**Product**

A left robot hand with five fingers, a rotating wrist and its forearm, for a household humanoid.

**Who needs it, and why**

- Small firms that build humanoids to order, a few at a time.
- Their robots handle cups, bottles and keys near people.
- Their own engineers must be able to change a finger or a worn drive part with hand tools.

**Work**

- Hold 0.5 kg in a wrap grip, and pinch small items between thumb and index finger.
- 0.3 N m at each finger's first joint and at the thumb's first joint.
- Wrist roll of 180°, with 1.4 N m rated and short peaks of 4.3 N m.
- Full closing within 1 s, and the half turn within 2 s.
- 50,000 closings.

**Safety**

- No fingertip presses with more than 30 N, even if the software fails.
- The robot's stop line cuts all drive without software.

**Size and mass**

- Elbow face to middle fingertip: 550 mm at most.
- The forearm passes through a 105 mm ring.
- Palm across the knuckles, without the thumb: 95 mm at most.
- Mass: 1.4 kg at most.

**Fits to**

- Elbow face: four M4 screws on a 50 mm circle, with a 4 mm dowel on that circle, 22.5° from one screw.
- The robot's cable: a round 8-pin plug for a 20 mm panel socket, with 24 V, RS-485 and a normally closed stop loop.
- 60 W at most.
- No cable outside the arm. Dry rooms only.

**Volume, cost and maker**

- 40 hands a year.
- Factory cost: €1,500 at most.
- The maker is a small robotics workshop. It can't spread costly tooling over 40 hands, and one fitter builds each hand at a bench.

The designer's answer:

## What the loads ask

- **Grip.** A finger's pad lies 74 mm from its knuckle, so 0.3 N m presses with 4 N. Four fingers press with 16 N. With friction of 0.5 on both sides of the object that holds 16 N, against a weight of 4.9 N.
- **Elbow.** 1.4 kg at half of 493 mm, and 0.5 kg at 372 mm, bend the flange with 3.4 + 1.8 = 5.2 N m. That is about 100 N on an M4 screw.
- **Wrist.** The peak of 4.3 N m is 260 N at a gear's pitch radius of 16.5 mm.

## Sixteen joints, six servos

Three joints per digit and the wrist make sixteen. The cost aim points to standard hobby servos of 65 g and 3.2 N m at stall, not industrial gearmotors.

| Choice | Taken | Alternative, and why it loses |
|---|---|---|
| Drive | one servo per digit, one for the wrist: 390 g | one per joint: 16 × 65 g = 1,040 g of the 1,400 g |
| Servos' place | forearm | palm: five 20 mm cases abreast take 100 mm of the 95 mm |
| Rows in the forearm | three and two | five abreast: 100 × 36.7 mm has a diagonal of 107 mm. Three rows: 62 mm more makes 555 mm |
| Way past the wrist | cords in Bowden casings through its bore | bare cords: five at 105 N would load the wrist's bearing with 525 N |
| Opening | a spring at each joint | a second cord per digit: more casings, and slack to adjust on both |

## One cord closes three joints

A braided 0.8 mm polyethylene cord crosses each digit on its gripping side. It runs over 4 mm bronze rollers, which bend it to a 2.4 mm radius, three of its diameters. Its levers in a finger, straight and bent, are 5.8 and 11.3 mm at the knuckle, 3.7 and 6.7 mm at the middle joint, and 1.9 and 3.5 mm at the end joint. With the springs, this makes the joints close from the root outward. A link that meets the object stops, and the next goes on.

The thumb's first joint swings on an axis that leans 25° out of the palm. Its spring yields first, so the thumb comes round below the object before it curls.

The springs are of 0.45 mm music wire. A knuckle's holds about 12 N mm, nearly twice what the finger's weight asks.

## Torque, axis by axis

| Axis | Needs | Has |
|---|---|---|
| Knuckle | 0.3 N m / 5.8 mm = 52 N; about 60 N with spring and friction | 86 N at the spool if the casing passes 70%; × 6.5 mm = 0.56 N m, 18% of stall |
| Thumb swing | 0.3 N m / 6 mm, its shortest lever = 50 N | the same |
| Wrist, rated | 1.4 / 2.75 = 0.51 N m | 16% of stall, or 17% with the gears' loss |
| Wrist, peak | 4.3 / 2.75 = 1.56 N m | 49% of stall, or 52% with the gears' loss |

A finger takes up 26.3 mm of cord. On the spool's 6.5 mm radius that is 232° of the servo's 270°. The remaining 38° takes up stretch.

## A limit that software can't lift

A stalled servo would pull 3.2 N m / 6.5 mm = 490 N. Some 345 N would reach the finger, which is 53 N at the tip with the knuckle bent. So each spool slips on its hub.

A disc spring clamps it with 180 N over a dry lining: 180 × 0.4 × 8 mm = 0.58 N m, and the spring's own rubbing brings it to about 0.68 N m. That is 105 N at the spool and 73.5 N in the finger, or 73.5 × 11.3 / 74 = 11 N at the tip. The washer seats on the hub, so the screw's torque doesn't alter the clamping. A dog on each spool meets a stop with the digit open, and the servo turns on against it to reset a slipped clutch.

The pad's near edge, 15 mm from the end joint, sets this size. There the tip presses with 105 × 3.5 / 15 = 24.5 N if the casing loses nothing. The same spring pressed to 0.59 mm instead of 0.71 mm would clamp with 293 N, slip at 170 N and make that 40 N. The 105 N still exceed the 86 N for the rated torque. Both hold with the lining's friction a sixth off either way. A worn lining is clamped less: 0.03 mm off it brings the slip down to 86 N. Its wear over 50,000 closings has to be tested, and the hub's end rubbed down again to suit.

Disc springs vary in force too, so each hub is turned 0.15 mm too long. The fitter rubs its end down on abrasive paper until the spool slips at 105 N on a spring scale; 0.01 mm adds about 6 N.

## The wrist turns round its casings

The five casings fill the middle of the wrist, so its servo stands beside the axis. A 12-tooth pinion drives a 33-tooth gear on a hollow shaft with a 13 mm bore. A 270° servo would turn the hand by only 98°, so this one is a multi-turn type: 540° / 2.75 = 196°.

The pinion has its own two ball bearings, and the servo's spline only turns it. The shaft runs in a 6805 ball bearing and an acetal bush. Three tabs of the cuff fit milled pads in the housing and so set the gears' centres.

One M5 bolt fastens the palm to the shaft's fork. Two pegs stop the palm from rocking on it, and an aluminium sleeve takes the clamping, so no nylon is squeezed. Four hot-melt beads at this joint carry no load.

## Forty hands pay for no injection moulds

Sixteen kinds of nylon piece would need sixteen moulds. Even at €2,000 each, that is €800 a hand in the first year. They are sintered instead, and only the fits are machined.

| Pieces | Material | Process, and what it asks |
|---|---|---|
| Finger and thumb links and tips, palm, covers, shells, cuff, housing, servo bed | PA12 | sintered; stock left in bores and seats for finishing |
| Spools, hubs | aluminium 6061-T6 | turned, the spool's dog milled, the hub's blind spline rotary-broached, hard anodised for the clutch |
| Wrist shaft, base flange, bolt sleeve | aluminium 6061-T6 | turned; shaft also milled, flange drilled and tapped |
| Bearing retainer | aluminium 5052-H32 | laser-cut |
| Gear, pinion | 42CrMo4 | turned and hobbed; the pinion's neck lets the hob run out; its blind spline is rotary-broached, the gear's flats are broached through |
| Rollers | phosphor bronze | turned, tumbled so that no edge cuts the cord |
| Ferrules | stainless steel 303 | the same |
| Wrist bush | acetal | turned |
| Palm and finger pads | NBR | pressed in simple moulds |
| Thumb's pad | NBR | laser-cut sheet |
| Springs | spring steel | coiled |
| Controller board | FR4 | two-layer circuit board |

Servos, bearings, shoulder screws, pins, disc springs, converter and connectors are bought.

## Power and leads

All leads stay inside. A converter makes 7.4 V from the 24 V, and one board feeds each servo through its own 2 A fuse. The stop loop itself holds the servo rail's switch on, so opening it cuts all six servos without the controller.

## Building and mending it

Each digit is built from its tip inward, and a hook tool pulls the springs onto their pins through windows. The hand, cuff, wrist and servo bed are groups of their own. The bed, board and converter drop into one forearm shell while the other is off. Casings and cords are threaded after the palm is bolted on.

A cord is tied round a pin in an open window at the fingertip and knotted on its spool, so it can be replaced there. The index or little finger comes off with one hinge screw and one spring screw once its cord is untied. For the two between them, the finger next to the hinge screw's head must first bend aside or come off.

## Check against the brief

| Target | Verdict |
|---|---|
| 550 mm long | met: 493 mm |
| 105 mm ring | met: about 94 mm |
| Palm 95 mm | met: about 85 mm |
| 1.4 kg | estimated at 1.1 to 1.25 kg; to be weighed |
| 0.5 kg grip | met on paper; to be tested on real objects |
| Pinch | tip to tip only; the thumb is too short for a flat pinch. To be tested |
| Digit and wrist torques | met on paper; the casing's loss is to be tested |
| 180° roll | met: 196° available |
| 1 s and 2 s | need 232 and 248°/s from the servos under load; to be tested |
| 30 N at a fingertip | met on paper on the pad; to be tested. About 11 N at its middle, or 16 N if the casing lost nothing; then 24.5 N at its near edge, or 28.6 N with the lining's friction a sixth up. Missed nearer to the end joint, with 105 × 3.5 / 9.5 = 39 N where the tip begins, and when the wrist rolls: see below |
| 50,000 closings | springs estimated at 60,000; cords unknown. To be tested. At the end joint the cord bends over the 3 mm hinge screw and a mouth rounded to 1 mm, tighter than on the rollers. It will probably wear there first; if it fails early, both radii must grow |
| Stop line | met on paper by the circuit; to be tested |
| 60 W | met on paper: five slipping clutches at 0.83 A and the wrist's peak at 1.1 A take 5.3 A × 7.4 V = 39 W, which leaves 21 W for the converter's loss and the load of the drags; to be measured. Missed if the wrist jams: its servo then draws 4 A, which makes 60 W before the converter's loss, so the converter's current limit must be set below that |
| Elbow face, plug, no outside cable | met |
| Hand tools | met for fingers, servos, spools and cords; the rollers' pins and the ferrules are glued in and change with the piece that holds them. Not shown for the wrist's pinion and bearings: how they leave their press fits has to be worked out |
| €1,500 | not costed; hobby servos and sintering without moulds serve it, but the sum is due before release |

**Weak spots I accept**

- Backlash lets the hand roll by about 1°.
- The bush's play can move a fingertip by up to 1.4 mm each way.

**Weak spots I don't accept**

- There is no brake, so a stop may loosen the grip and drop a hot drink. A friction drag on each digit's hub must hold the 0.5 kg without power, yet let a person pull the fingers open; its torque has to be worked out.
- The tip's limit doesn't hold near a knuckle, where the same torque presses harder. A soft cover, loose enough not to pull against the opening springs, must keep people's fingers out of each bend, and at the end joint reach as far as the tip's pad; whether the joints still open and close fully under it has to be tested.
- The wrist has no clutch. Its servo's stall makes 3.2 × 2.75 = 8.8 N m, which is 93 N at the open thumb's tip, 95 mm from the axis; the 4.3 N m peak alone makes 45 N. The straight index finger's tip is only 38 mm from the axis, where the stall makes 232 N and even the rated 1.4 N m makes 37 N. It needs a slip clutch, and the buyer must say how the wrist's torques and the 30 N go together; the answer isn't in yet.

All three needs are still missed: the model that follows has neither the drags, nor the covers, nor the wrist's clutch. Please let no hand work near people until all are built in, and they and the spools' clutches are tested.

design.py (build123d, millimetres) builds the pieces and their assembly, and ends with product, the parts list, where each made piece names the folder of its shop programs. Part 1 of 4:

FILE: design.py
"""Five-finger humanoid hand (left) with rotating wrist and forearm. Five servos in the forearm close the digits by cords in Bowden casings, springs open them, a sixth servo rolls the wrist."""

import functools
import math

from build123d import *


# ---------------------------------------------------------------- general
GAP = 0.3  # running gap between printed faces
SIDE_GAP = 0.2  # beside a tongue or a barrel
PRESS, PIN_PRESS = 0.08, 0.05  # a seat in nylon is finished so much under size, and the swing pin's hole
STOCK, SKIM = 0.6, 0.02  # across what is drilled, reamed, bored or milled in nylon: left on by the sintering, and on the finished piece
LEAD_IN = 0.4  # chamfer on seats and shaft ends
FAR = 20  # a cutter's reach past a digit
LOW = (Align.CENTER, Align.CENTER, Align.MIN)
HIGH = (Align.CENTER, Align.CENTER, Align.MAX)
CLEAR = {2.5: 2.9, 3: 3.4}  # clearance holes by thread
BUTTON = {2.5: (4.7, 1.4), 3: (5.7, 1.65), 5: (9.5, 2.75)}  # ISO 7380 heads: across, high
SUNK_HEAD = 5.6  # ISO 10642 M2.5
INSERT_L, LONG_INSERT_L = 4, 5.7  # knurled brass inserts, in a hole of d + 1
CUFF_Z = 292  # the cuff's top above the elbow face

# ---------------------------------------------------------------- digits: x across, y toward the grip, z along, origin on the nearer hinge
ROOT_L, MIDDLE_L, END_L, THUMB_L, THUMB_END_L = 30.5, 21, 9.5, 28, 13.5
FINGERS = {"index": (30.4, 111.4, 5.3), "middle": (8.3, 120.5, 0), "ring": (-14.7, 110.3, -2.8), "little": (-36.4, 96.7, -7.6)}  # knuckle x, z above the cuff, lean
HEAD_SIDE = {"index": 1, "middle": -1, "ring": -1, "little": -1, "thumb": 1}  # from which each knuckle's screw goes in
DIGIT_N = (2.3, 2.8)  # fullness of a digit's section: back, gripping side
# rows: z, half width, back, gripping side
STUB = (8.2, -9, 7)
ROOT_ROWS = [(-4, *STUB[:2], 9.5), (12, *STUB[:2], 9.5), (25, 7, -8.8, 7.4), (38, 6.3, -8.7, 6.5)]
MIDDLE_ROWS = [(-4, 6.4, -8.7, 7.4), (8, 6.5, -8.7, 7.4), (28.5, 6.3, -8.5, 6)]
END_ROWS = [(-4, 6.6, -8.6, 6), (END_L, 6.6, -8.6, 6)]
THUMB_ROWS = [(-4, *STUB[:2], 7.5), (8, *STUB[:2], 7.5), (20, 7.7, -8.9, 6.8), (35.5, 7.3, -8.7, 6.5)]
THUMB_END_ROWS = [(-4, 7.3, -8.7, 6.5), (7, 7.2, -8.7, 6.5), (THUMB_END_L, 6.6, -8.6, 6)]
CAP_ROWS = [(0, 6.4, -8.3, 5.8), (7, 6.3, -8.1, 5.8), (13, 5.9, -7.4, 4.8), (16.5, 4.9, -6.3, 3.4), (17.8, 3.9, -5.3, 2.3), (18.5, 2.2, -4, 0.6)]
CAP_FLAT, CAP_STEP, CAP_SLOPE = -0.3, (6, 9.2), 20  # the flat of the tip, the ramp down to it, and its slope toward the nail
GRIP_W, GRIP_L, GRIP_T = 8, 7.5, 1  # rubber on the thumb's flat
FINGER_PAD_ROWS = [(5, 6.2, -8.1, 6.3), (9, 6.1, -8, 6.4), (13, 5.8, -7.4, 6.1), (16.5, 4.8, -6.3, 4.9), (18.2, 3.7, -5.2, 3), (19.2, 2, -3.6, 0.4)]  # rubber fills a finger's step and stands proud as a dome
DIMPLE_D, DIMPLE_Y, DIMPLE_Z = 3.5, -8.55, 22  # on the root segment's back
SPIGOT_W, SPIGOT_D, SPIGOT_H, SPIGOT_Y, GLUE_GAP = 8, 7, 4.5, -2.4, 0.1  # carries the cap
TIE_L, TIE_FRONT, TIE_Y, TIE_Z = 6, 5.3, 2, 2.6  # the cord is tied round a pin between two lugs, in a window of the cap
# hinges: tongue's width, tongue's heel, spring slot's width, where the slot begins; last the cord's rollers, in front of the axis and to each side of it
KNUCKLE, MIDDLE_JOINT, END_JOINT = (8.4, 1.2, 6.3, -7.3, 7, 12), (7.8, 0.8, 6, -6, 4.6, 8.2), (6.7, 0, 5.4, -4.6, 3.8, 7.4)
THUMB_JOINT = (*KNUCKLE[:4], 5, 8.4)
NARROW_SLOT = (3.8, -9.5)  # goes on behind the end joint's slot
CHEEK_R, CHEEK_SLOPE = 6.8, 15
EYE_R, EYE_W = 3.3, 6.2  # the tongue's bearing
PIVOT_D, PIVOT_BORE = 2.98, 3.02  # a hinge screw's 3 f9 shoulder, and its reamed bore
PIVOT_L, PIVOT_SEAT, PIVOT_THREAD, PIVOT_THREAD_L, PIVOT_HEAD = 10, -5.4, 2, 2, (5, 2)  # the shoulder runs through both cheeks and seats on the nut, so it never squeezes the fork
NUT_FLATS, NUT_H = 4, 1  # ISO 4035 M2
EYE_ROOM, NUT_SEAT = EYE_W / 2 + SIDE_GAP, PIVOT_SEAT + PIVOT_L
# The cord's lever, straight and fully bent, is 5.8 and 11.3 mm at a knuckle, 3.7 and 6.7 at a middle joint, 1.9 and 3.5 at an end joint: the links press from the root outward.
CORD_D, CORD_WAY, MOUTH_R = 0.8, 1.6, 1  # braided polyethylene, 900 N; its way in an end segment, where it doesn't slide, and that way's rounded mouth
WAY_W, WAY_FLOOR, WAY_FROM = 2.4, 0.7, 2.4  # the cord's groove in the other segments
GUIDE_D, GUIDE_L, GUIDE_HOLE = 1.5, 8, 1.55  # ISO 2338 steel pins glued across that groove
ROLLER_D, ROLLER_RIM, ROLLER_W, ROLLER_BORE, ROLLER_GROOVE = 4, 4.6, 2, 1.55, 2  # a greased bronze roller on each bends the cord to three diameters' radius
GUIDE_LIFT = (ROLLER_D + CORD_D) / 2  # from a roller's axis to the cord's
DRUM_R, DRUM_HEEL = 5.4, -1.5  # on a root segment's eye, it holds the cord forward while the knuckle is straight
SPRING_D, SPRING_WAY, SPRING_Y = 4, 4.6, -5.2
ANCHOR_D, ANCHOR_L, END_ANCHOR_L = 1.5, 10, 6  # ISO 8752 spring pins, lengths
SPRING_SCREW_Z, ROOT_ANCHOR_Z, MIDDLE_ANCHOR_Z, END_ANCHOR_Z = -9.5, 10, 8.5, 4
PEEP_D, PEEP_Z = 1.2, 1.5  # over the last spring
HOOK, HOOK_SHIFT, HOOK_ROOM = 1, 0.25, 3  # a hook reaches past its pin's axis; two hooks lie side by side on one pin; a window for the hook tool reaches past it
# Music-wire tension springs: wire, coils, free length, fitted length. A knuckle's holds 12 N mm, nearly twice the finger's weight, and the swing's 11 N mm.
# A finger's joints yield in turn to 2, 3.1 and 4.3 N of cord, the thumb's to 1.9, 3.2 and 4.8 N
SPRING_WIRE = 0.45  # thin enough to be bent round an eye at every stroke
KNUCKLE_SPRING = (SPRING_WIRE, 24.25, 16.2, 2 * ROOT_ANCHOR_Z + 2 * HOOK)  # the quarter coil crosses its loops
MIDDLE_SPRING = (SPRING_WIRE, 35, 23, ROOT_L - ROOT_ANCHOR_Z + MIDDLE_ANCHOR_Z + 2 * HOOK)
END_SPRING = (SPRING_WIRE, 21, 15, MIDDLE_L - MIDDLE_ANCHOR_Z + END_ANCHOR_Z + 2 * HOOK)
SWING_SPRING = (SPRING_WIRE, 55.25, 31.5, 40.5)
THUMB_SPRING = (SPRING_WIRE, 24, 16.2, KNUCKLE_SPRING[3])
THUMB_END_SPRING = (SPRING_WIRE, 27, 19, THUMB_L - ROOT_ANCHOR_Z + END_ANCHOR_Z + 2 * HOOK)

# ---------------------------------------------------------------- palm: x toward the thumb, y out of the palm, z above the cuff
FRAME_BACK, FRAME_FRONT, FRAME_EDGE = -8.6, 7, 1.2
FORK_IN, FORK_OUT, FORK_W, FORK_CORNER, FORK_TOP = 7, 14, 14, 1, 22  # of the wrist shaft
PEG_D, PEG_H, PEG_HOLE, PEG_Y = 3.98, 7, 4, -2  # a peg on each of its lugs stands in a reamed hole of the palm, which so can't rock on the bolt
PEGS = [(side * (FORK_IN + FORK_OUT) / 2, PEG_Y) for side in (-1, 1)]
LUG_IN, LUG_LEFT, LUG_RIGHT, LUG_LOW, HEEL_Z, BOLT_Z, BOLT_L, BOLT_HOLE = FORK_OUT + GAP, -27.3, 19.5, 8, FORK_TOP + 0.5, 16, 45, 5.1
FRAME_OUTLINE = [  # x, z, corner radius
    (-LUG_IN, HEEL_Z, 0), (-LUG_IN, LUG_LOW, 1), (LUG_LEFT, LUG_LOW, 2), (LUG_LEFT, 24, 6), (-32, 31, 0), (-39, 36, 4), (-42.2, 47, 20), (-44.2, 66, 20), (-45, 81, 2),
    (-39, 84, 0), (-38, 103.6, 0), (-29, 105.2, 4), (-22.6, 107.6, 3), (-18, 118, 0), (-7, 118.2, 0), (-1.5, 118.2, 3), (3, 125, 0), (14, 125, 0), (18, 120, 4), (24, 119.2, 0),
    (33, 118, 0), (33, 99, 0), (38, 97, 1.5), (39.4, 89, 6), (39.2, 70, 6), (36.2, 57, 0), (30, 49, 0), (LUG_RIGHT, 21, 0), (LUG_RIGHT, LUG_LOW, 2), (LUG_IN, LUG_LOW, 1), (LUG_IN, HEEL_Z, 0)]
SLEEVE_D, SLEEVE_BORE, SLEEVE_HOLE, SLEEVE_END = 8, 5.2, 8.05, LUG_LEFT - 0.5  # through the left lug: the bolt's 3 N m clamp it to the fork, and squeeze no nylon
WINDOW_TOP, WINDOW_W = -15, 16  # below each knuckle
WINDOW_FEET = {"index": [(36.8, 88), (36, 74), (30, 63), (17, 62)], "middle": [(13.5, 62), (-3, 62)], "ring": [(-6.5, 54), (-20, 54)], "little": [(-23.5, 51), (-39.5, 51), (-41.4, 66)]}
LEDGE_W, LEDGE_H, LEDGE_DEEP = 12, 1.8, 2  # step over each window
BLOCK_W, BLOCK_H, BLOCK_Y = 10, 5, 4.6  # under each window's top
HEEL_WINDOW = [(-18, 33.5, 2), (-2, 33.5, 2), (-2, 42.5, 2), (-18, 42.5, 2)]  # the swing spring is hooked on through it
CASING_D = 2.5  # Bowden casing of flat stainless wire, close wound and lined with PTFE
FERRULE_D, FERRULE_L, NOSE_D, NOSE_L, FERRULE_BORE, FERRULE_DEEP = 4, 6, 2.6, 2, 1.2, 4  # a casing's end cap, its nose and its seat's depth
TRUMPET_R, TRUMPET_D = 2.4, 2.1  # the nose's polished mouth, which each cord leaves within 13 degrees of its axis
STOP_T = FERRULE_DEEP + NOSE_L  # of the wall that holds a ferrule
CASING_END, CASING_AIM, CASING_STOP = (2, 2.5, -25), 13, -3.8  # a finger's ferrule ends here, from its knuckle, and aims forward; the back of the bar that holds it, from its axis
THUMB_EYE, THUMB_HEADING, FAIRLEAD_R = (7, 12, 30.5), (0.8, 0.25, 0.55), 3.6  # the thumb's ferrule ends here, in a boss, and aims at the middle of its roller's swing
FAIRLEAD_FOOT = [(0.6, 29.6), (5.2, HEEL_Z), (13, HEEL_Z), (13, 29), (8.5, 35.5), (5, 33)]  # x, z of the block under that boss
FAN_FLOOR = 1.1
FAN = [(-7.5, HEEL_Z - 1), (-11, 27), (-31, 49), (-31, 52), (-19, 55), (-4, 55), (-2, 63), (12, 63), (18, 70), (25, 64), (14.5, 48), (4.6, 32), (4.6, HEEL_Z - 1)]  # the casings spread in it
STRIP_HOLES, STRIP_HOLE_D, STRIP_HOLE_DEEP = [(-25.4, 94.7), (-3.1, 106.7), (19.4, 108.1)], 2.4, 6  # for a knuckle strip, which this hand goes without
COVER_WALL, COVER_BOSS = 2, 8.4
# rows: z, left, right, crown
COVER_ROWS = [(1, -24.5, 15.5, -18.6), (12, -26, 17.3, -19), (21, -27.6, 19.4, -19), (30, -30.6, 21.3, -18.6), (38, -36, 24, -18.2), (49, -39.9, 29.5, -17.6), (61, -41.8, 35, -17), (73, -42.2, 36.6, -16), (85, -42.2, 37.4, -14.8), (102, -42.2, 37.4, -13)]
COVER_N, RIDGE_H, RIDGE_AT, RIDGE_PITCH = 2.5, 1, 0.24, 0.54  # sinews that fan out to the knuckles, across the half width
COVER_TOP = [(-45, 66), (-41.5, 72), (-39, 74), (-33, 75.2), (-27, 77.8), (-22.5, 84), (-18, 88.5), (-12, 90), (-6, 92), (-1.3, 96.5), (5, 99), (11.5, 98.2), (18, 95.2), (24, 92.3), (30, 91.2), (35, 89.4), (39, 82)]
COVER_FOOT = [(20, 17), (16, 10.2), (10.5, 6), (0.5, 4.2), (-10, 5), (-19, 7.6), (-25, 12.4), (-30, 20)]
COVER_SCREWS, COVER_SEAT = [(11, 57), (-15.5, 47.9), (-15.2, 28.3)], -14.6
PLATE_T = 2
PLATE_OUTLINE = [(-25, 23, 3), (-30, 33, 6), (-38, 39, 6), (-42.5, 66, 20), (-43, 87.5, 3), (-25, 92, 3), (-22, 101.5, 3), (-3, 103, 3), (1, 112, 3), (16, 112, 3), (19, 104.5, 3), (37, 102.5, 3), (37.5, 76, 6), (18, 68, 10), (3, 38, 6), (-7, 31, 4), (-7, 23, 2)]
PLATE_SCREWS = [(-20.5, 90.5), (20, 100), (-20, 28.5)]  # the first one's tip stands in the ring finger's window
PLATE_BOSS, PLATE_BOSS_H = 6.5, 5
PAD_ROWS = [(34, -20, -6, 2), (40, -31, 1.5, 5), (52, -38, 7.5, 6), (68, -40, 17, 5), (78, -40, 32, 5.5), (82.5, -38, 34, 5.5), (88, -22, 34, 5.5), (95, -17, 31, 4), (98, -9, 14, 2)]  # z, left, right, height
# hot-melt beads at the wrist, which carry no load: middle, half sizes; smooth lumps
LEFT_BEAD, RIGHT_BEAD, FRONT_BEAD = ((-20, -7.5, 4.6), (4.8, 5.5, 4)), ((20.3, -5.5, 9.3), (3.4, 5, 5.8)), ((5.5, -18.3, 2.4), (9.5, 3.6, 1.7))
BOLT_BEAD = ((-27.4, -2, 9.2), (2.4, 3.5, 2))

# ---------------------------------------------------------------- thumb; its base is drawn with z on the swing axis and x pointing away from the palm
SWING_AT, SWING_TILT, SWING_RANGE = (22, 7, 40), 25, 82  # the axis leans out of the palm, so the thumb comes round below what the fingers hold
THUMB_AT, THUMB_LEAN, THUMB_ROLL = (44.8, 13, 47.9), 58, 62
BARREL_R, BARREL_FROM, BARREL_TO, SWING_LUG, LUG_FOOT = 4, -10, 11, 5, 9
SWING_PIN_D, SWING_PIN_L, SWING_BORE = 3, 30, 3.05  # ISO 8742: its grooves bite in the barrel, its ends run in the lugs
THUMB_RANGE, THUMB_STOP = 70, (2.9, 5, 3)  # of the thumb's middle joint; the two pads that stop it: y from and to on the segment's face, depth
BASE_FACE, BASE_STUB = 2, -17.5  # the face that meets the frame's two stops
SWING_STOP = (-7, BARREL_R + 0.6, 9.5, 3)  # each stop's back, its edges from the axis, and where it begins along the barrel
BASE_ROWS = [(BARREL_FROM, -2, 13, -6, 2), (-4, -3, 17, -8, 5), (3, -4, 19, -8.5, 8), (BARREL_TO - 1, -4, 18, -8.5, 8)]
SWING_ROLLER, SWING_ROLLER_TURN, SLOT_FAN, SLOT_FLARE = -13.2, -30, (-14, 60), 12  # the cord comes to this roller on the thumb's line through a slot, which fans out in its plane and flares across it
THUMB_RELIEF, TIP_RELIEF = (15, 4, 23, 38), (17, -6, 15, 23)  # in the frame, for the swung base and for its cover's tip: x, y, z from and to
SWING_HOOK = (-3.4, -7.3, -5)  # the swing spring's pin in the base
THUMB_COVER_AT, THUMB_COVER_LEAN = (19, 6, 20), 20  # the cover is drawn along the palm's edge
THUMB_COVER_ROWS = [(-3.2, 2, 4.8, -10, -7), (-1.5, 0, 6.8, -11.3, -3.5), (9, -4, 10.6, -13.5, 6), (17, -7, 15.3, -14, 10), (26, -10, 21.2, -14, 9), (35, -9, 22, -13.5, 2.5), (41, -7, 17.8, -13, 0.5), (46, -4, 11.4, -12.3, -1), (53, 0.5, 3.6, -10, -6)]
THUMB_COVER_WALL = 2.2
THUMB_COVER_EDGE = [(2.5, -5), (1.7, 7), (2.5, 22), (4.4, 33.6), (3.6, 45), (2.6, 55)]  # toward the back cover: x, z
THUMB_COVER_RIM = [(-5.5, -5), (-5.5, 7), (3, 12), (3, 20), (-5.5, 30), (-5.5, 55)]  # y, z
THUMB_SCREW_AT, THUMB_SCREW_WAY, THUMB_SCREW_SEATS = (12.9, -8.2, 15), (0.77, -0.42, -0.48), (1, 3.2)  # depth of the head's seat and of the boss
COVER_PEG_AT, COVER_PEG_D, COVER_PEG_L, COVER_PEG_PLAY, COVER_PEG_DEEP = (12, -5.5, 28.5), 3, 4, 0.2, 4.6  # a peg along the screw's way, 11 from it, stands in the base and keeps the cover from turning

# ---------------------------------------------------------------- wrist: z from the cuff's top, x toward the pinion
ARM_TURN = 120  # of the forearm against the hand
CUFF_H, CUFF_TOP_R, CUFF_R, CUFF_ROOM, CUFF_EDGE = 25, 26.2, 27.3, 24.8, 1.2
NOSE_ROWS = [(-82, 42.2, 12.8, 4.5), (-46, 42.2, 12.8, 4.5), (-CUFF_H, 42.5, 17.4, 7)]  # z, reach, half width, corner
WEDGE_TOP, WEDGE_Z, NOTCH_H, NOTCH_X = (0, 22, 13, 7), -20.3, 1.4, 35
CUFF_SCREWS, CUFF_SCREW_Z, TAB_IN, TAB_OUT, TAB_W, TAB_LOW = (112, 214, 312), -30, 20.5, 25, 9, -34.5
TAB_PLAY = 0.04  # the tabs and their three pads in the housing are milled with the bearing seats, and so set the gears' centres
BUSH_BORE, BUSH_D, BUSH_RIM_D, BUSH_TOP, BUSH_RIM_LOW, BUSH_LOW = 28.15, 32, 36, 0.2, -1, -6.5
BEARING, BEARING_Z = (25, 37, 7, 28.8), -15  # 6805: bore, outside, width, inner ring
RETAINER_T, RETAINER_BORE, RETAINER_D, RETAINER_R, RETAINER_FIRST, RETAINER_LOBE = 1.5, 34.6, 40, 21.7, 43, 2.8  # the bore passes the spread circlip
DISC_D, DISC_LOW, DISC_TOP, JOURNAL_D, SHAFT_BORE, SHAFT_END = 42, 0.6, 3, 28, 13, -29.5  # the disc clears the bush; the casings push back what the cords pull, so the ball bearing carries only the hand and its load
GEAR_SEAT, GEAR_FLATS, GEAR_PLAY, GEAR_Z, GEAR_W = 18, 16, 0.04, -26.5, 8
BIG_CLIP, SMALL_CLIP, CLIP_T, CLIP_SLOT = (23.9, 4.4, 3, 4.2), (17, 3.9, 2.4, 3.6), 1.2, 1.3  # DIN 471 25 and 18: groove, lug, back, gap
MODULE, GEAR_TEETH, PINION_TEETH, SHIFT, BACKLASH = 1, 33, 12, 0.3, 0.15  # the pinion's teeth are shifted out, the gear's in
CENTRES, GEAR_TIP, PINION_TIP = MODULE * (GEAR_TEETH + PINION_TEETH) / 2, MODULE * (GEAR_TEETH + 2 - 2 * SHIFT), MODULE * (PINION_TEETH + 2 + 2 * SHIFT)
PINION_Z, PINION_W, PINION_NECK, PINION_END, PINION_CAP = -27, 9, 12, -52, 4  # a boss of the cuff stands over its top
UPPER_BEARING, UPPER_BEARING_Z = (10, 19, 5, 12.9), -35  # 6800
PINION_SHOULDER = UPPER_BEARING_Z + UPPER_BEARING[2]
LOWER_BEARING, LOWER_BEARING_Z = (8, 16, 5, 10.6), -47  # 688; the two take the tooth force, and the servo's spline only turns the pinion
WRIST_SERVO_Z, DECK_T, DECK_W = -64, 2, 23  # under the servo's ears; the deck for the pinion's bearings
WRIST_VENTS, WRIST_VENT_L = (13, 217), 16  # x and z in the forearm, on both sides of that servo

# ---------------------------------------------------------------- forearm: z from the elbow face, split at y = 0
SHELL_WALL, HOUSING_Z = 2, 200
FLANGE_D, FLANGE_T, FLANGE_SPIGOT, FLANGE_H, FLANGE_RECESS, PANEL_T, FLANGE_PCD = 68, 3, 60, 16, 41, 3, 50
RADIAL_SCREWS, RADIAL_Z = (45, 135, 225, 305), 9  # one is off the square, so that the shells go on one way only
DOWEL_D, DOWEL_DEEP, DOWEL_AT = 4, 6, 22.5  # H7, on the bolt circle
# rows: z, x from, x to, y from, y to, fullness
ARM_ROWS = [(FLANGE_T, -34, 34, -34, 34, 2), (22, -39.5, 39.5, -36.5, 36.5, 2.3), (46, -44.5, 44.5, -39, 39, 2.8), (70, -45, 45, -39, 39, 2.8), (95, -45, 45, -39, 39, 2.8), (125, -43.3, 45, -37.7, 37.7, 2.75),
            (150, -41.5, 45, -36, 36, 2.7), (HOUSING_Z, -33, 45, -31, 31, 2.3), (222, -30.5, 39, -29.7, 29.7, 2.1), (244, -28.6, 30, -28.6, 28.6, 2), (CUFF_Z - CUFF_H, -CUFF_R, CUFF_R, -CUFF_R, CUFF_R, 2)]
TONGUE_X, TONGUE_W, TONGUE_IN, TONGUE_OUT, TONGUE_L, TONGUE_PITCH = 6, 32, 21, 26, 12, 18  # the housing's two tongues in the shells
SHELL_SCREWS, SHELL_BOSS, SHELL_SEAT = [(-34.5, 26), (34.5, 26), (-38, 115), (40.5, 115), (-30, 182), (40, 182)], 8, 6
RIBS_X, RIB_T, RIB_H, LIP_H = (-13, 13), 2, 3, 2
VENTS, VENT_W, VENT_L, VENT_PITCH, VENTS_Z = 5, 2, 20, 4, (34, 170)
BED_TOP, BED_T = 2, 8
WEB_T, WEB_L = 3, 26  # they brace the bed's posts
BED_OUTLINE = [(-38.5, 38, 3), (-27, 38, 2), (-27, 27, 4), (-17, 27, 4), (-17, 44.5, 2), (-8.5, 44.5, 2), (-8.5, 40, 2), (8.5, 40, 2), (8.5, 44.5, 2), (17, 44.5, 2), (17, 27, 4), (27, 27, 4), (27, 38, 2), (38.5, 38, 3), (38.5, 103, 2), (36, 106, 2), (36, 158, 2),
               (39, 163, 2), (39, 173, 4), (31, 173, 4), (31, 164.5, 2), (-21, 164.5, 2), (-21, 173, 4), (-29, 173, 4), (-33.5, 160, 2), (-33.5, 108, 2), (-38.5, 103, 2)]
BED_SCREWS, BED_SEAT = [(-22, 32), (22, 32), (-25, 169), (35, 169)], 0
SERVOS = {"index": (25, 78.5, -1), "middle": (0, 78.5, 1), "ring": (-25, 78.5, 1), "little": (-21, 140.5, 1), "thumb": (23.5, 140.5, -1)}  # shaft's x, z; the side on which the cord leaves
SERVO_ROOM = 0.25  # round a case in the bed, whose window locates it
RIB_TOP, RIBS_FROM, BED_WINDOW = 14, 46, (1.25, 131, 15, 50)  # ribs between the servos carry the cords' pull to the bridge; a window's x, z, width and length
BRIDGE_X, BRIDGE_Z, BRIDGE_TOP = (-18, 21), 158.5, 26  # it holds the five ferrules
LANES = {"ring": (-0.5, 0), "middle": (2, 4.6), "index": (4.5, 0)}  # x and rise of the far row's ferrules; their cords run straight there, between the near row's spools
SPOOL_R, SPOOL_RIM, SPOOL_H, SPOOL_RIMS, SPOOL_LIFT, KNOT_HOLE = 6.5, 19.6, 6.6, (1, 2.6), 0.5, 1.2
# Each spool is a slip clutch: 180 N of a disc spring clamp it to its hub over a lining of friction 0.4. It slips at 0.68 N m, which is 105 N of cord, whatever the servo does.
# The hub comes 0.15 mm longer than drawn, and its end is rubbed down until the spool slips at that pull.
HUB_T, HUB_D, HUB_PLAY, HUB_SPIGOT, HUB_STEP = 1.2, 8, 0.08, 6, (11.8, 0.3)  # flange, the spool's seat, the spring's, and a step that centres the lining
LINING = (12, 20, 0.5)  # bore, outside, thickness
DISC_SPRING, DISC_FITTED = (6.2, 12.5, 0.5, 0.85), 0.71  # DIN 2093 B 12.5: bore, outside, thickness, free height; the washer seats on the hub and so sets the fitted one
WASHER = (3.2, 9, 0.8)  # ISO 7093 M3
DOG_R, DOG_W, DOG_T, DOG_FILLET = 12, 3, 2, 1  # a dog on the top rim meets a stop with the digit open: the servo turns against it to set a slipped clutch back
DOG_STOP, DOG_GAP = (10.6, 12.5), 0.5  # from the spool's axis; under the dog
KEEPER_T, KEEPER_L = 2.5, 12  # a post on each side of a spool, nearer to its rims than the cord is thick; the dog passes over it
DEAD_TURNS = 2  # stay on the spool with the hand open, and relieve the knot
CONVERTER_AT, CONVERTER_L, CONVERTER_W, CONVERTER_PITCH, CONVERTER_HOLES_Y = (0, -27, 32.5), 34, 27, 27, 2
POWER_SOCKETS = {"in": (13.5, -8), "out": (-12.5, -8)}  # on the converter: across and along the arm
XT30_L, XT30_W, XT30_H, XT30_WALL, XT30_DEEP, XT30_PITCH, XT30_PIN, XT30_GRIP = 10.2, 5.2, 9, 0.7, 6, 5, 2, 6  # Amass XT30
BOARD_AT, BOARD_W, BOARD_L, BOARD_T, BOARD_CORNER, BOARD_HOLE = (5, -14, 185.5), 50, 40, 1.6, 2, 2.7
BOARD_SCREWS = [(side * 21.5, y) for side in (-1, 1) for y in (-16.5, 10.5)]
HEADER_PITCH = 7
HEADERS = {name: HEADER_PITCH * (3 - k) for k, name in enumerate(("little", "ring", "middle", "wrist", "index", "bus", "thumb"))}  # x on the board's middle line
TERMINAL_Y, TERMINAL_PITCH, TERMINAL_MOUTH = -14.5, 5.08, 4  # the 7.4 V inlet
# standard hobby servo with a 25-tooth spline, origin under its ears on the shaft
SERVO_L, SERVO_W, SERVO_UP, SERVO_DOWN, SERVO_AX = 40.4, 20, 10, 26.7, 10.1
EARS_L, EARS_T, EAR_PITCH, EAR_HOLE, EAR_PILOT = 54.5, 2.5, (49.5, 10), 4.4, 2.3
COLLAR_D, COLLAR_H, SPLINE_D, SPLINE_H, SPLINE_TEETH = 13, 1.6, 5.9, 3.8, 25
SERVO_MID = SERVO_AX - SERVO_L / 2
SPLINE_TOP = SERVO_UP + COLLAR_H + SPLINE_H
HUB_Z = SERVO_UP + COLLAR_H + SPOOL_LIFT
SPOOL_SEAT = HUB_T + LINING[2]
SPOOL_Z, HUB_H = HUB_Z + SPOOL_SEAT, SPOOL_SEAT + SPOOL_H + DISC_FITTED
PINION_SOCKET = WRIST_SERVO_Z + SPLINE_TOP - PINION_END + 0.6  # the spline floats in it
EAR_HOLES = [(SERVO_MID + i * EAR_PITCH[0] / 2, j * EAR_PITCH[1] / 2) for i in (-1, 1) for j in (-1, 1)]
# Molex KK 254 headers and plugs, the pins along y
PIN_PITCH, PIN, PIN_HOLE, PIN_TAIL, PIN_TOP, CONTACT_GRIP = 2.54, 0.64, 1.2, 3.4, 10.7, 0.04
HEADER_W, HEADER_H, LATCH_T, LATCH_H, PLUG_W, PLUG_H = 5.8, 3.3, 0.9, 11.7, 4.85, 12.8
# GX20 panel socket with 8 pins, origin on the panel's back
CIRCULAR_GX_RING = 7  # pins on the circle
CIRCULAR_GX_MID = 1  # pins in the middle, 0 or 1
CIRCULAR_GX_PC = 11  # pins' circle
CIRCULAR_GX_PIND = 1.5  # pin diameter
CIRCULAR_GX_THREAD = 20  # thread, pitch 1 mm
CIRCULAR_GX_FRONT = 13  # from the panel's back to the front end
CIRCULAR_GX_FLANGE = 24  # flange diameter
CIRCULAR_GX_FT = 2.5  # flange thickness
CIRCULAR_GX_REAR = 20  # diameter behind the flange
CIRCULAR_GX_BACK = 8.5  # from the panel's back to the insert's end
CIRCULAR_GX_CUP = 5  # length of the solder cups
CIRCULAR_GX_L = 26.5  # length overall
CIRCULAR_GX_INSIDE = 17  # bore for the plug
CIRCULAR_GX_NUT = 23  # nut across flats
CIRCULAR_GX_NUTT = 2  # nut thickness

# ---------------------------------------------------------------- places
HAND = Pos(0, 0, CUFF_Z)
ARM = Rot(0, 0, ARM_TURN)
WRIST = ARM * HAND
KNUCKLES = {name: Pos(x, 0, z) * Rot(0, lean, 0) for name, (x, z, lean) in FINGERS.items()}
SWING = Pos(*SWING_AT) * Rot(-SWING_TILT, 0, 0)
THUMB_COVER = Pos(*THUMB_COVER_AT) * Rot(0, THUMB_COVER_LEAN, 0)
THUMB = Pos(*THUMB_AT) * Rot(0, THUMB_LEAN, 0) * Rot(0, 0, THUMB_ROLL)
THUMB_IN_BASE = SWING.inverse() * THUMB
UNDER = Rot(180, 0, 0)
FACING_Y = Plane((0, 0, 0), x_dir=(0, 0, 1), z_dir=(0, 1, 0)).location  # a piece's z along y, its x up the arm
SERVO_AT = {name: Pos(x, BED_TOP, z) * FACING_Y for name, (x, z, _) in SERVOS.items()}
WRIST_SERVO = Pos(CENTRES, 0, WRIST_SERVO_Z)
FIRST_TURN = SPOOL_H - SPOOL_RIMS[1] - CORD_D / 2  # the cord's height on a spool, at its knot
CORD_HEIGHT = BED_TOP + SPOOL_Z + FIRST_TURN - DEAD_TURNS * CORD_D


# ---------------------------------------------------------------- helpers
def facing(at, way):
    """A place at a point, with its z along a direction."""
    return Plane(at, z_dir=way).location


def point(place, x=0, y=0, z=0):
    return (place * Pos(x, y, z)).position


def radial(angle, radius, z):
    """A place on a cylinder about z, facing outward."""
    return Rot(0, 0, angle) * facing((radius, 0, z), (1, 0, 0))


def bore(place, d, depth, above=0):
    """A flat-bottomed hole in the part being built, down from a place."""
    with Locations(place * Pos(0, 0, above)):
        Cylinder(d / 2, depth + above, align=HIGH, mode=Mode.SUBTRACT)


def channel(start, end, d, past=0):
    """A straight round way between two points."""
    start, end = Vector(start), Vector(end)
    bore(facing(start, start - end), d, (end - start).length + past, past)


def ferrule_seat(mouth):
    """For a casing's ferrule whose nose ends at a place and points along its z."""
    bore(mouth, NOSE_D + GLUE_GAP, STOP_T, 1)
    bore(mouth * Pos(0, 0, -NOSE_L), FERRULE_D + 2 * GLUE_GAP, FERRULE_L + 0.5)


def insert_hole(place, thread, screw_room=2, length=INSERT_L):
    bore(place, thread + 1, length)
    bore(place, CLEAR[thread], length + screw_room)


def countersink(place, depth, above=2):
    """For an ISO 10642 M2.5 screw whose head lies flush with the place."""
    with Locations(place):
        Cone(0, SUNK_HEAD / 2, SUNK_HEAD / 2, align=HIGH, mode=Mode.SUBTRACT)
    bore(place, SUNK_HEAD, 0, above)
    bore(place, CLEAR[2.5], depth)


def eased(rows, count):
    """Rows at even steps, on curves that pass through the given ones and never overshoot them."""
    steps = [math.hypot(b[0] - a[0], max(abs(v - u) for u, v in zip(a[1:], b[1:]))) for a, b in zip(rows, rows[1:])]
    rates = [[(v - u) / h for u, v in zip(a, b)] for a, b, h in zip(rows, rows[1:], steps)]
    slopes = [rates[0], *([2 * p * q / (p + q) if p * q > 0 else 0 for p, q in zip(a, b)] for a, b in zip(rates, rates[1:])), rates[-1]]
    out = []
    for i in range(count):
        s, k = i * sum(steps) / (count - 1), 0
        while k < len(steps) - 1 and s > steps[k]:
            s, k = s - steps[k], k + 1
        t, h = s / steps[k], steps[k]
        out.append([(1 + 2 * t) * (1 - t) ** 2 * a + t * (1 - t) ** 2 * h * p + t * t * (3 - 2 * t) * b + t * t * (t - 1) * h * q for a, b, p, q in zip(rows[k], rows[k + 1], slopes[k], slopes[k + 1])])
    return out


def oval(z, x0, x1, y0, y1, n=2.1, n_front=None):
    """A closed section at height z. n: 2 an ellipse, 3 full."""
    points = []
    for k in range(24):
        c, s = math.cos(math.radians(15 * k + 97.5)), math.sin(math.radians(15 * k + 97.5))
        power = n_front if n_front and s > 0 else n
        r = (abs(c) ** power + abs(s) ** power) ** (-1 / power)
        points.append(Vector((x0 + x1 + (x1 - x0) * r * c) / 2, (y0 + y1 + (y1 - y0) * r * s) / 2, z))
    return Wire([Edge.make_spline(points, periodic=True, parameters=list(range(25)))])


def arch(z, x0, x1, foot, crown, ridge=0):
    """A section at height z that rises from the line y = foot to its crown, rippled by sinews."""
    points = []
    for k in range(33):
        s = -math.cos(math.pi * k / 32)
        rise = (1 - abs(s) ** COVER_N) ** (1 / COVER_N)
        ripple = ridge * (1 - math.cos(2 * math.pi * (s - RIDGE_AT) / RIDGE_PITCH)) / 2
        points.append(Vector((x0 + x1 + (x1 - x0) * s) / 2, foot + (crown - foot + ripple) * rise, z))
    return Wire([Edge.make_spline(points, parameters=list(range(33))), Edge.make_line(points[-1], points[0])])


def skin(rows, wall=0, count=16):
    """A smooth solid through rows of ovals, or the room inside its wall."""
    return Solid.make_loft([oval(z, x0 + wall, x1 - wall, y0 + wall, y1 - wall, *n) for z, x0, x1, y0, y1, *n in eased(rows, count)])


def digit_skin(rows, count=10):
    return skin([(z, -half, half, back, front, *DIGIT_N) for z, half, back, front in rows], count=count if len(rows) > 2 else 2)


@functools.cache
def arm_skin(wall=0):
    """The forearm from the flange to the cuff, or what lies a wall's thickness inside it and runs past both ends."""
    past = 1 if wall else 0
    return skin([(ARM_ROWS[0][0] - past, *ARM_ROWS[0][1:]), *ARM_ROWS[1:-1], (ARM_ROWS[-1][0] + past, *ARM_ROWS[-1][1:])], wall, 22)


def nose(rows, wall=0):
    """The bulge over the wrist's pinion and servo."""
    with BuildPart() as bulge:
        for z, reach, half, corner in rows:
            with BuildSketch(Plane.XY.offset(z)):
                RectangleRounded(reach - wall, 2 * (half - wall), corner - wall, align=(Align.MIN, Align.CENTER))
        loft(ruled=True)
    return bulge.part


def slab(outline, y0, y1):
    """An outline in x and z, with corner radii where it gives them, from y0 to y1."""
    with BuildPart() as plate:
        with BuildSketch(Plane.XZ.offset(-y0)) as shape:
            Polygon(*[corner[:2] for corner in outline], align=None)
            for x, z, *radius in outline:
                if radius and radius[0]:
                    fillet(shape.vertices().sort_by_distance((x, z, 0))[0], radius[0])
        extrude(amount=y1 - y0, dir=(0, 1, 0))
    return plate.part


def block(x0, x1, y0, y1, z0, z1):
    return Solid.make_box(x1 - x0, y1 - y0, z1 - z0, Plane((x0, y0, z0)))


def across(outline, width, radius=0, mode=Mode.ADD):
    """An outline in y and z, with a circle about the hinge added or cut, drawn out along x."""
    with BuildPart() as prism:
        with BuildSketch(Plane.YZ) as shape:
            Polygon(*outline, align=None)
            if radius:
                Circle(radius, mode=mode)
        extrude(shape.sketch, amount=width / 2, both=True)
    return prism.part


def turned(profile):
    """A profile of (radius, z) turned about z."""
    with BuildPart() as body:
        with BuildSketch(Plane.XZ):
            Polygon(*profile, align=None)
        revolve(axis=Axis.Z)
    return body.part


# ---------------------------------------------------------------- digits
MITRE = GAP * math.sqrt(2)  # the faces that meet at a quarter turn stand back by this
HINGE = facing((0, 0, 0), (-1, 0, 0))


def cheek(radius, mitre):
    """Side view of a fork's cheek: round toward the grip, a slope toward the back."""
    a = math.radians(CHEEK_SLOPE)
    return [(-FAR, -FAR), (FAR, -FAR), (FAR, mitre - FAR + 1), (1, mitre), (0, 0), (-radius * math.sin(a), radius * math.cos(a)), (-FAR, radius / math.cos(a) - FAR * math.tan(a))]


def guide(joint, side=1):
    """The place of the cord's roller and its pin, past a hinge or before it."""
    return Pos(0, joint[4], side * joint[5]) * Rot(0, 90, 0)


def guide_hole(place, stock):
    bore(place, GUIDE_HOLE - stock, GUIDE_L / 2, FAR / 2)


def drum(play=0):
    """The knuckle's drum, or the room that it sweeps."""
    back, low = (DRUM_HEEL - play, -FAR) if play else (WAY_FLOOR - 1, DRUM_HEEL)
    return across([(back, low), (FAR, low), (FAR, FAR), (back, FAR)], WAY_W + 2 * play, DRUM_R + play, Mode.INTERSECT)


@functools.cache
def tongue_waste(joint):
    """What is cut from a segment's near end to leave its tongue and eye."""
    width, heel = joint[:2]
    tongue = [(-FAR, heel), (heel - MITRE, heel), (FAR, FAR + MITRE), (-FAR, FAR + MITRE)]
    with BuildPart() as waste:
        add(across(cheek(CHEEK_R + GAP, 0), 2 * FAR, CHEEK_R + GAP))
        add(across([(-MITRE, 0), (0, -FAR), (FAR, -FAR), (FAR, FAR + MITRE)], 2 * FAR))
        add(across(tongue, width, EYE_R + SIDE_GAP, Mode.SUBTRACT), mode=Mode.SUBTRACT)
        add(across(tongue, EYE_W, EYE_R), mode=Mode.SUBTRACT)
    return waste.part


@functools.cache
def fork_waste(joint, span=2 * FAR):
    """What is cut from a far end to leave two cheeks and the spring's slot."""
    width, heel, slot, slot_from = joint[:4]
    room = [(-FAR, heel), (0, heel), (0, -MITRE), (FAR, -FAR - MITRE), (FAR, FAR), (-FAR, FAR)]
    with BuildPart() as waste:
        add(block(-span / 2, span / 2, -FAR + 1, FAR / 2, -FAR / 2 - 1, FAR))
        add(across(cheek(CHEEK_R, -1 - MITRE), 3 * FAR, CHEEK_R), mode=Mode.SUBTRACT)
        add(across(room, width + 2 * SIDE_GAP, EYE_R - 0.1, Mode.SUBTRACT) & block(-FAR, FAR, -FAR + 1, FAR / 2, -FAR, FAR))
        add(across(room, 2 * EYE_ROOM, EYE_R + GAP) & block(-FAR, FAR, -FAR + 1, FAR / 2, -FAR, FAR))
        add(block(-slot / 2, slot / 2, -FAR + 1, 0.1 - EYE_R, slot_from, heel + 1))
        if joint == END_JOINT:
            add(block(-NARROW_SLOT[0] / 2, NARROW_SLOT[0] / 2, -FAR + 1, SPRING_Y, NARROW_SLOT[1], heel))
    return waste.part


def hinge_axis(side):
    """A place on a hinge, its z toward the screw's head and its x toward the grip."""
    return Plane((0, 0, 0), x_dir=(0, 1, 0), z_dir=(side, 0, 0)).location


@functools.cache
def pivot_waste(stock, side=-1, slotted=False):
    """The hinge screw's bore, its head's recess and its nut's; where the far cheek has no free side, the nut drops in from the gripping side."""
    with BuildPart() as waste:
        Cylinder((PIVOT_BORE - stock) / 2, -2 * PIVOT_SEAT)
        with Locations((0, 0, -PIVOT_SEAT)):
            Cylinder(PIVOT_HEAD[0] / 2 + SIDE_GAP, FAR / 2, align=LOW)
        with BuildSketch(Plane.XY.offset(-NUT_SEAT)) as pocket:
            RegularPolygon((NUT_FLATS + SIDE_GAP) / 2, 6, major_radius=False)
            if slotted:
                Rectangle(FAR / 2, NUT_FLATS + SIDE_GAP, align=(Align.MIN, Align.CENTER))
        extrude(pocket.sketch, amount=-NUT_H - GAP if slotted else -FAR / 4)
        with Locations((0, 0, -NUT_SEAT)):
            Cylinder(CLEAR[3] / 2, PIVOT_THREAD_L + 1, align=HIGH)
        if slotted:
            add(block(EYE_R, FAR / 2, -(NUT_FLATS + SIDE_GAP) / 2, (NUT_FLATS + SIDE_GAP) / 2, -NUT_SEAT, -EYE_ROOM))
    return hinge_axis(side) * waste.part


def anchor(z):
    """The place of a spring's cross pin."""
    return Pos(0, SPRING_Y, z) * HINGE


def tie(length):
    """The place of the pin that the cord is tied round."""
    return Pos(0, TIE_Y, length + TIE_Z) * HINGE


def segment(rows, near, far, length, anchor_z, spring, stock):
    """The window in the cord's groove reaches from the slack loop of the outer spring to the pin that it is pulled to."""
    _, _, free, fitted = spring
    with BuildPart() as link:
        add(digit_skin(rows))
        add(tongue_waste(near), mode=Mode.SUBTRACT)
        add(Pos(0, 0, length) * fork_waste(far), mode=Mode.SUBTRACT)
        add(Pos(0, 0, length) * pivot_waste(stock), mode=Mode.SUBTRACT)
        add(block(-WAY_W / 2, WAY_W / 2, WAY_FLOOR, FAR, WAY_FROM, length), mode=Mode.SUBTRACT)
        add(block(-WAY_W / 2, WAY_W / 2, SPRING_Y, WAY_FLOOR, anchor_z - HOOK_ROOM, anchor_z + fitted - free + HOOK), mode=Mode.SUBTRACT)
        if near == KNUCKLE:
            add(drum())
            bore(facing((0, DIMPLE_Y, DIMPLE_Z), (0, -1, 0)), DIMPLE_D, 0, 1)
        bore(HINGE, PIVOT_BORE - stock, EYE_W, EYE_W)
        channel((0, SPRING_Y, -EYE_R), (0, SPRING_Y, length), SPRING_WAY, 1)
        bore(anchor(anchor_z), ANCHOR_D - stock, FAR, FAR)
        for place in guides(near, far, length):
            guide_hole(place, stock)
    return link.part


def guides(near, far, length):
    return guide(near), Pos(0, 0, length) * guide(far, -1)


def end_segment(rows, length, stock):
    """The cord lies on the hinge screw's shoulder, in a slit of the eye."""
    slit, roof = CORD_WAY + SIDE_GAP, (CORD_D + CORD_WAY) / 2
    with BuildPart() as link:
        add(digit_skin(rows))
        with BuildSketch(Plane.XY.offset(length)):
            with Locations((0, SPIGOT_Y)):
                RectangleRounded(SPIGOT_W, SPIGOT_D, 2)
        extrude(amount=SPIGOT_H)
        chamfer(link.faces().sort_by(Axis.Z)[-1].edges(), 0.5)
        add(block(-TIE_L / 2, TIE_L / 2, SPIGOT_Y, TIE_FRONT, length, length + SPIGOT_H))
        add(block(-WAY_W / 2, WAY_W / 2, -CORD_D, FAR, length, FAR), mode=Mode.SUBTRACT)
        bore(tie(length), ANCHOR_D - stock, TIE_L, TIE_L)
        add(tongue_waste(END_JOINT), mode=Mode.SUBTRACT)
        bore(HINGE, PIVOT_BORE - stock, EYE_W, EYE_W)
        channel((0, SPRING_Y, -EYE_R), (0, SPRING_Y, END_ANCHOR_Z + HOOK), SPRING_WAY - SIDE_GAP, 0.5)
        bore(anchor(END_ANCHOR_Z), ANCHOR_D - stock, END_JOINT[0] / 2 + 1, END_JOINT[0] / 2 + 1)
        channel((0, SPRING_Y, PEEP_Z), (0, -FAR, PEEP_Z), PEEP_D)
        add(block(-slit / 2, slit / 2, 0, FAR, -FAR, EYE_R + GLUE_GAP), mode=Mode.SUBTRACT)
        add(block(-slit / 2, slit / 2, roof - CORD_WAY, roof, 0, length + 0.5), mode=Mode.SUBTRACT)
        corner = [(-MOUTH_R, -MOUTH_R), (0, -MOUTH_R), (0, 0), (-MOUTH_R, 0)]
        add(Pos(0, roof + MOUTH_R, EYE_R + GLUE_GAP + MOUTH_R) * across(corner, slit, MOUTH_R, Mode.SUBTRACT), mode=Mode.SUBTRACT)
    return link.part


ROOT_LINK, MIDDLE_LINK, THUMB_LINK = (KNUCKLE, MIDDLE_JOINT, ROOT_L), (MIDDLE_JOINT, END_JOINT, MIDDLE_L), (THUMB_JOINT, END_JOINT, THUMB_L)


def make_root_segment(stock=SKIM):
    return segment(ROOT_ROWS, *ROOT_LINK, ROOT_ANCHOR_Z, MIDDLE_SPRING, stock)


def make_middle_segment(stock=SKIM):
    return segment(MIDDLE_ROWS, *MIDDLE_LINK, MIDDLE_ANCHOR_Z, END_SPRING, stock)


def make_end_segment(stock=SKIM):
    return end_segment(END_ROWS, END_L, stock)


def make_thumb_segment(stock=SKIM):
    return segment(THUMB_ROWS, *THUMB_LINK, ROOT_ANCHOR_Z, THUMB_END_SPRING, stock)


def make_thumb_end(stock=SKIM):
    return end_segment(THUMB_END_ROWS, THUMB_END_L, stock)


def cap_step():
    """What is cut from a tip's gripping side."""
    far = (CAP_FLAT - (2 * FAR - CAP_STEP[1]) * math.tan(math.radians(CAP_SLOPE)), 2 * FAR)
    return across([(CAP_FLAT, CAP_STEP[1]), (STUB[2], CAP_STEP[0] - 0.5), (2 * FAR, CAP_STEP[0] - 0.5), (2 * FAR, 2 * FAR), far], 3 * FAR)


def make_fingertip():
    with BuildPart() as cap:
        add(digit_skin(CAP_ROWS, 16))
        add(cap_step(), mode=Mode.SUBTRACT)
        with BuildSketch():
            with Locations((0, SPIGOT_Y)):
                RectangleRounded(SPIGOT_W + 2 * GLUE_GAP, SPIGOT_D + 2 * GLUE_GAP, 2 + GLUE_GAP)
                Rectangle(TIE_L + 2 * GLUE_GAP, FAR, align=(Align.CENTER, Align.MIN))
        extrude(amount=SPIGOT_H + GAP, mode=Mode.SUBTRACT)
    return cap.part


def make_finger_pad():
    with BuildPart() as pad:
        add(digit_skin(FINGER_PAD_ROWS, 16))
        add(cap_step(), mode=Mode.INTERSECT)
    return pad.part


def make_grip_pad():
    with BuildPart() as pad:
        with BuildSketch():
            RectangleRounded(GRIP_W, GRIP_L, 2)
        extrude(amount=GRIP_T)
    return pad.part


def make_roller():
    with BuildPart() as roller:
        add(ring(ROLLER_BORE, ROLLER_RIM, -ROLLER_W / 2, ROLLER_W / 2))
        Torus((ROLLER_D + ROLLER_GROOVE) / 2, ROLLER_GROOVE / 2, mode=Mode.SUBTRACT)
    return roller.part


def coil(wire, coils, free, fitted):
    with BuildPart() as spring:
        Cylinder(SPRING_D / 2, fitted, align=LOW)
        Cylinder(SPRING_D / 2 - wire, fitted, align=LOW, mode=Mode.SUBTRACT)
    return spring.part


def make_knuckle_spring():
    return coil(*KNUCKLE_SPRING)


def make_middle_spring():
    return coil(*MIDDLE_SPRING)


def make_end_spring():
    return coil(*END_SPRING)

def make_swing_spring():
    return coil(*SWING_SPRING)


def make_thumb_spring():
    return coil(*THUMB_SPRING)


def make_thumb_end_spring():
    return coil(*THUMB_END_SPRING)


# ---------------------------------------------------------------- thumb base
THUMB_SCREW = facing(THUMB_SCREW_AT, THUMB_SCREW_WAY)
COVER_SEAT_IN_BASE = SWING.inverse() * THUMB_COVER * THUMB_SCREW * Pos(0, 0, -THUMB_SCREW_SEATS[1])
SWING_ANCHOR = Pos(*SWING_HOOK)
FRAME_ANCHOR = SWING * SWING_ANCHOR * Pos(2 * HOOK - SWING_SPRING[3], 0, 0)

COVER_PEG = facing(COVER_PEG_AT, THUMB_SCREW_WAY)
COVER_PEG_IN_BASE = SWING.inverse() * THUMB_COVER * COVER_PEG
# its y runs down the thumb toward the palm, its x from the cord to the roller's axis
BASE_ROLLER = THUMB_IN_BASE * Pos(0, THUMB_JOINT[4] - GUIDE_LIFT, SWING_ROLLER) * Rot(0, 0, SWING_ROLLER_TURN) * Pos(GUIDE_LIFT, 0, 0) * Rot(-90, 0, 0)


def cord_slot():
    """The room of the base's roller, and of the cord that comes to it from any place of the swing."""
    room, flare = GUIDE_LIFT + CORD_D, WAY_W / 2 + 1.5 * FAR * math.tan(math.radians(SLOT_FLARE))
    first, last = (math.radians(angle) for angle in SLOT_FAN)
    with BuildPart() as slot:
        with BuildSketch():
            Circle(room)
            Polygon((-room, -GUIDE_LIFT), (0, -GUIDE_LIFT), (0, 0), (-room, 0), align=None)
            Polygon((-room, 0), (2 * FAR * math.sin(first) - room, 2 * FAR * math.cos(first)), (2 * FAR * math.sin(last), 2 * FAR * math.cos(last)), (room * math.cos(last), -room * math.sin(last)), align=None)
        extrude(amount=flare, both=True)
        add(turned([(0, -WAY_W / 2), (room, -WAY_W / 2), (room + 1.5 * FAR, -flare), (room + 1.5 * FAR, flare), (room, WAY_W / 2), (0, WAY_W / 2)]), mode=Mode.INTERSECT)
    return slot.part


def make_thumb_base(stock=SKIM):
    x, y, z = SWING_HOOK
    stub = (*STUB[:2], THUMB_ROWS[0][3])
    with BuildPart() as base:
        add(skin(BASE_ROWS, count=8))
        add(THUMB_IN_BASE * digit_skin([(BASE_STUB, *stub), (CHEEK_R + 1, *stub)]))
        with Locations(COVER_PEG_IN_BASE * Pos(0, 0, -GAP)):
            Cylinder(COVER_PEG_D / 2 + 1.7, COVER_PEG_L + 3, align=HIGH)
        with Locations(COVER_SEAT_IN_BASE):
            Cylinder(3.5, INSERT_L + 2, align=HIGH)
        add(block(-FAR, BASE_FACE, -FAR, FAR, -FAR, FAR), mode=Mode.SUBTRACT)
        with BuildSketch(Plane.XY.offset(z - ANCHOR_L / 2)):  # lug for the return spring
            with Locations((x, y)):
                Circle(2.2)
            with Locations((BASE_FACE, -3)):
                Circle(2.8)
            make_hull()
        extrude(amount=ANCHOR_L)
        add(THUMB_IN_BASE * fork_waste(THUMB_JOINT, 2 * STUB[0] + 2), mode=Mode.SUBTRACT)
        near, far, deep = THUMB_STOP
        pad = across([(near, near + MITRE), (far, far + MITRE), (far + deep, far + MITRE - deep), (near + deep, near + MITRE - deep)], EYE_ROOM - WAY_W / 4)
        for side in (-1, 1):
            add(THUMB_IN_BASE * Rot(-THUMB_RANGE, 0, 0) * Pos(side * (EYE_ROOM - GAP), 0, 0) * pad)
        add(THUMB_IN_BASE * pivot_waste(stock, HEAD_SIDE["thumb"]), mode=Mode.SUBTRACT)
        add(block(-FAR, BASE_FACE, -FAR, 0, z - SPRING_WAY / 2, z + SPRING_WAY / 2), mode=Mode.SUBTRACT)
        add(BASE_ROLLER * cord_slot(), mode=Mode.SUBTRACT)
        with Locations((0, 0, BARREL_FROM)):
            Cylinder(BARREL_R, BARREL_TO - BARREL_FROM, align=LOW)
        bore(SWING_ANCHOR, ANCHOR_D - stock, FAR, ANCHOR_L / 2 + 0.5)
        channel(point(THUMB_IN_BASE, 0, SPRING_Y, -ROOT_ANCHOR_Z - HOOK), point(THUMB_IN_BASE, 0, SPRING_Y, KNUCKLE[1]), SPRING_WAY, 0.5)
        bore(THUMB_IN_BASE * anchor(-ROOT_ANCHOR_Z), ANCHOR_D - stock, FAR, ANCHOR_L / 2 + 0.5)
        add(THUMB_IN_BASE * block(-WAY_W / 2, WAY_W / 2, WAY_FLOOR, FAR / 2, -THUMB_JOINT[5] - GUIDE_LIFT - GAP, 0), mode=Mode.SUBTRACT)
        for place in (THUMB_IN_BASE * guide(THUMB_JOINT, -1), BASE_ROLLER):
            guide_hole(place, stock)
        peg, mouth = (COVER_PEG_D + COVER_PEG_PLAY - stock) / 2, COVER_PEG_D / 2 + LEAD_IN
        add(COVER_PEG_IN_BASE * turned([(0, -COVER_PEG_DEEP), (peg, -COVER_PEG_DEEP), (peg, peg - mouth - GAP), (mouth, -GAP), (mouth, 0), (0, 0)]), mode=Mode.SUBTRACT)
        bore(Pos(0, 0, BARREL_TO), SWING_PIN_D - PIN_PRESS - stock, BARREL_TO - BARREL_FROM + 1, 1)
        bore(COVER_SEAT_IN_BASE, 8, 0, 5)
        insert_hole(COVER_SEAT_IN_BASE, 2.5, 1)
    return base.part


def make_thumb_cover():
    head, boss = THUMB_SCREW_SEATS
    with BuildPart() as cover:
        add(skin(THUMB_COVER_ROWS, count=22))
        add(skin(THUMB_COVER_ROWS[1:-1], THUMB_COVER_WALL) & block(-FAR, 2 * FAR, -FAR, FAR, 0, 3 * FAR), mode=Mode.SUBTRACT)
        with BuildSketch(Plane.XZ):
            with BuildLine():
                Spline(*THUMB_COVER_EDGE)
                Polyline(THUMB_COVER_EDGE[-1], (-FAR, THUMB_COVER_EDGE[-1][1]), (-FAR, THUMB_COVER_EDGE[0][1]), THUMB_COVER_EDGE[0])
            make_face()
        extrude(amount=FAR, both=True, mode=Mode.SUBTRACT)
        add(across([(FAR, THUMB_COVER_RIM[0][1]), (FAR, THUMB_COVER_RIM[-1][1]), *THUMB_COVER_RIM[::-1]], 3 * FAR), mode=Mode.SUBTRACT)
        with Locations(THUMB_SCREW * Pos(0, 0, -boss)):
            Cylinder(3.8, boss - head - 0.2, align=LOW)
        add(COVER_PEG * turned([(0, -COVER_PEG_L), (COVER_PEG_D / 2 - LEAD_IN, -COVER_PEG_L), (COVER_PEG_D / 2, LEAD_IN - COVER_PEG_L), (COVER_PEG_D / 2, 0), (COVER_PEG_D / 2 + 1, 0), (COVER_PEG_D / 2 + 1, FAR / 2), (0, FAR / 2)]) & skin(THUMB_COVER_ROWS[1:-1], THUMB_COVER_WALL / 2))
        bore(THUMB_SCREW * Pos(0, 0, -head), BUTTON[2.5][0] + 0.4, 0, 3)
        bore(THUMB_SCREW, 2.5 + COVER_PEG_PLAY, boss)
    return cover.part


# ---------------------------------------------------------------- palm
BOLT = facing((SLEEVE_END, 0, BOLT_Z), (-1, 0, 0))
SPRING_SCREW = facing((0, STUB[1], SPRING_SCREW_Z), (0, -1, 0))
SPRING_INSERT = facing((0, SPRING_Y + SPRING_WAY / 2, SPRING_SCREW_Z), (0, -1, 0))
SWING_PIN_Z = (BARREL_FROM + BARREL_TO - SWING_PIN_L) / 2


def on_back(x, z, y=FRAME_BACK):
    return facing((x, y, z), (0, -1, 0))


def on_front(x, z, y=FRAME_FRONT):
    return facing((x, y, z), (0, 1, 0))


# where each digit's cord leaves its casing, along z
PALM_FERRULES = {**{name: at * Pos(*CASING_END) * Rot(-CASING_AIM, 0, 0) for name, at in KNUCKLES.items()}, "thumb": facing(THUMB_EYE, THUMB_HEADING)}


@functools.cache
def frame_slab():
    with BuildPart() as plate:
        add(slab(FRAME_OUTLINE, FRAME_BACK, FRAME_FRONT))
        chamfer(plate.edges().group_by(Axis.Y)[0] + plate.edges().group_by(Axis.Y)[-1], FRAME_EDGE / 2)
    return plate.part


def cord_sweep():
    """The room of a finger's cord from its ferrule to the knuckle, straight to fully bent."""
    x, y, z = CASING_END
    low, middle, top = WINDOW_TOP - BLOCK_H - 1, WINDOW_TOP - BLOCK_H / 2, WINDOW_TOP + 1
    return Pos(x / 2, 0, 0) * across([(y, low), (y + 2.7, low), (FRAME_FRONT - 0.8, middle), (FRAME_FRONT + 0.8, middle), (FRAME_FRONT + 0.8, top), (FAR / 2, top), (FAR / 2, 0), (y, 0)], WAY_W)
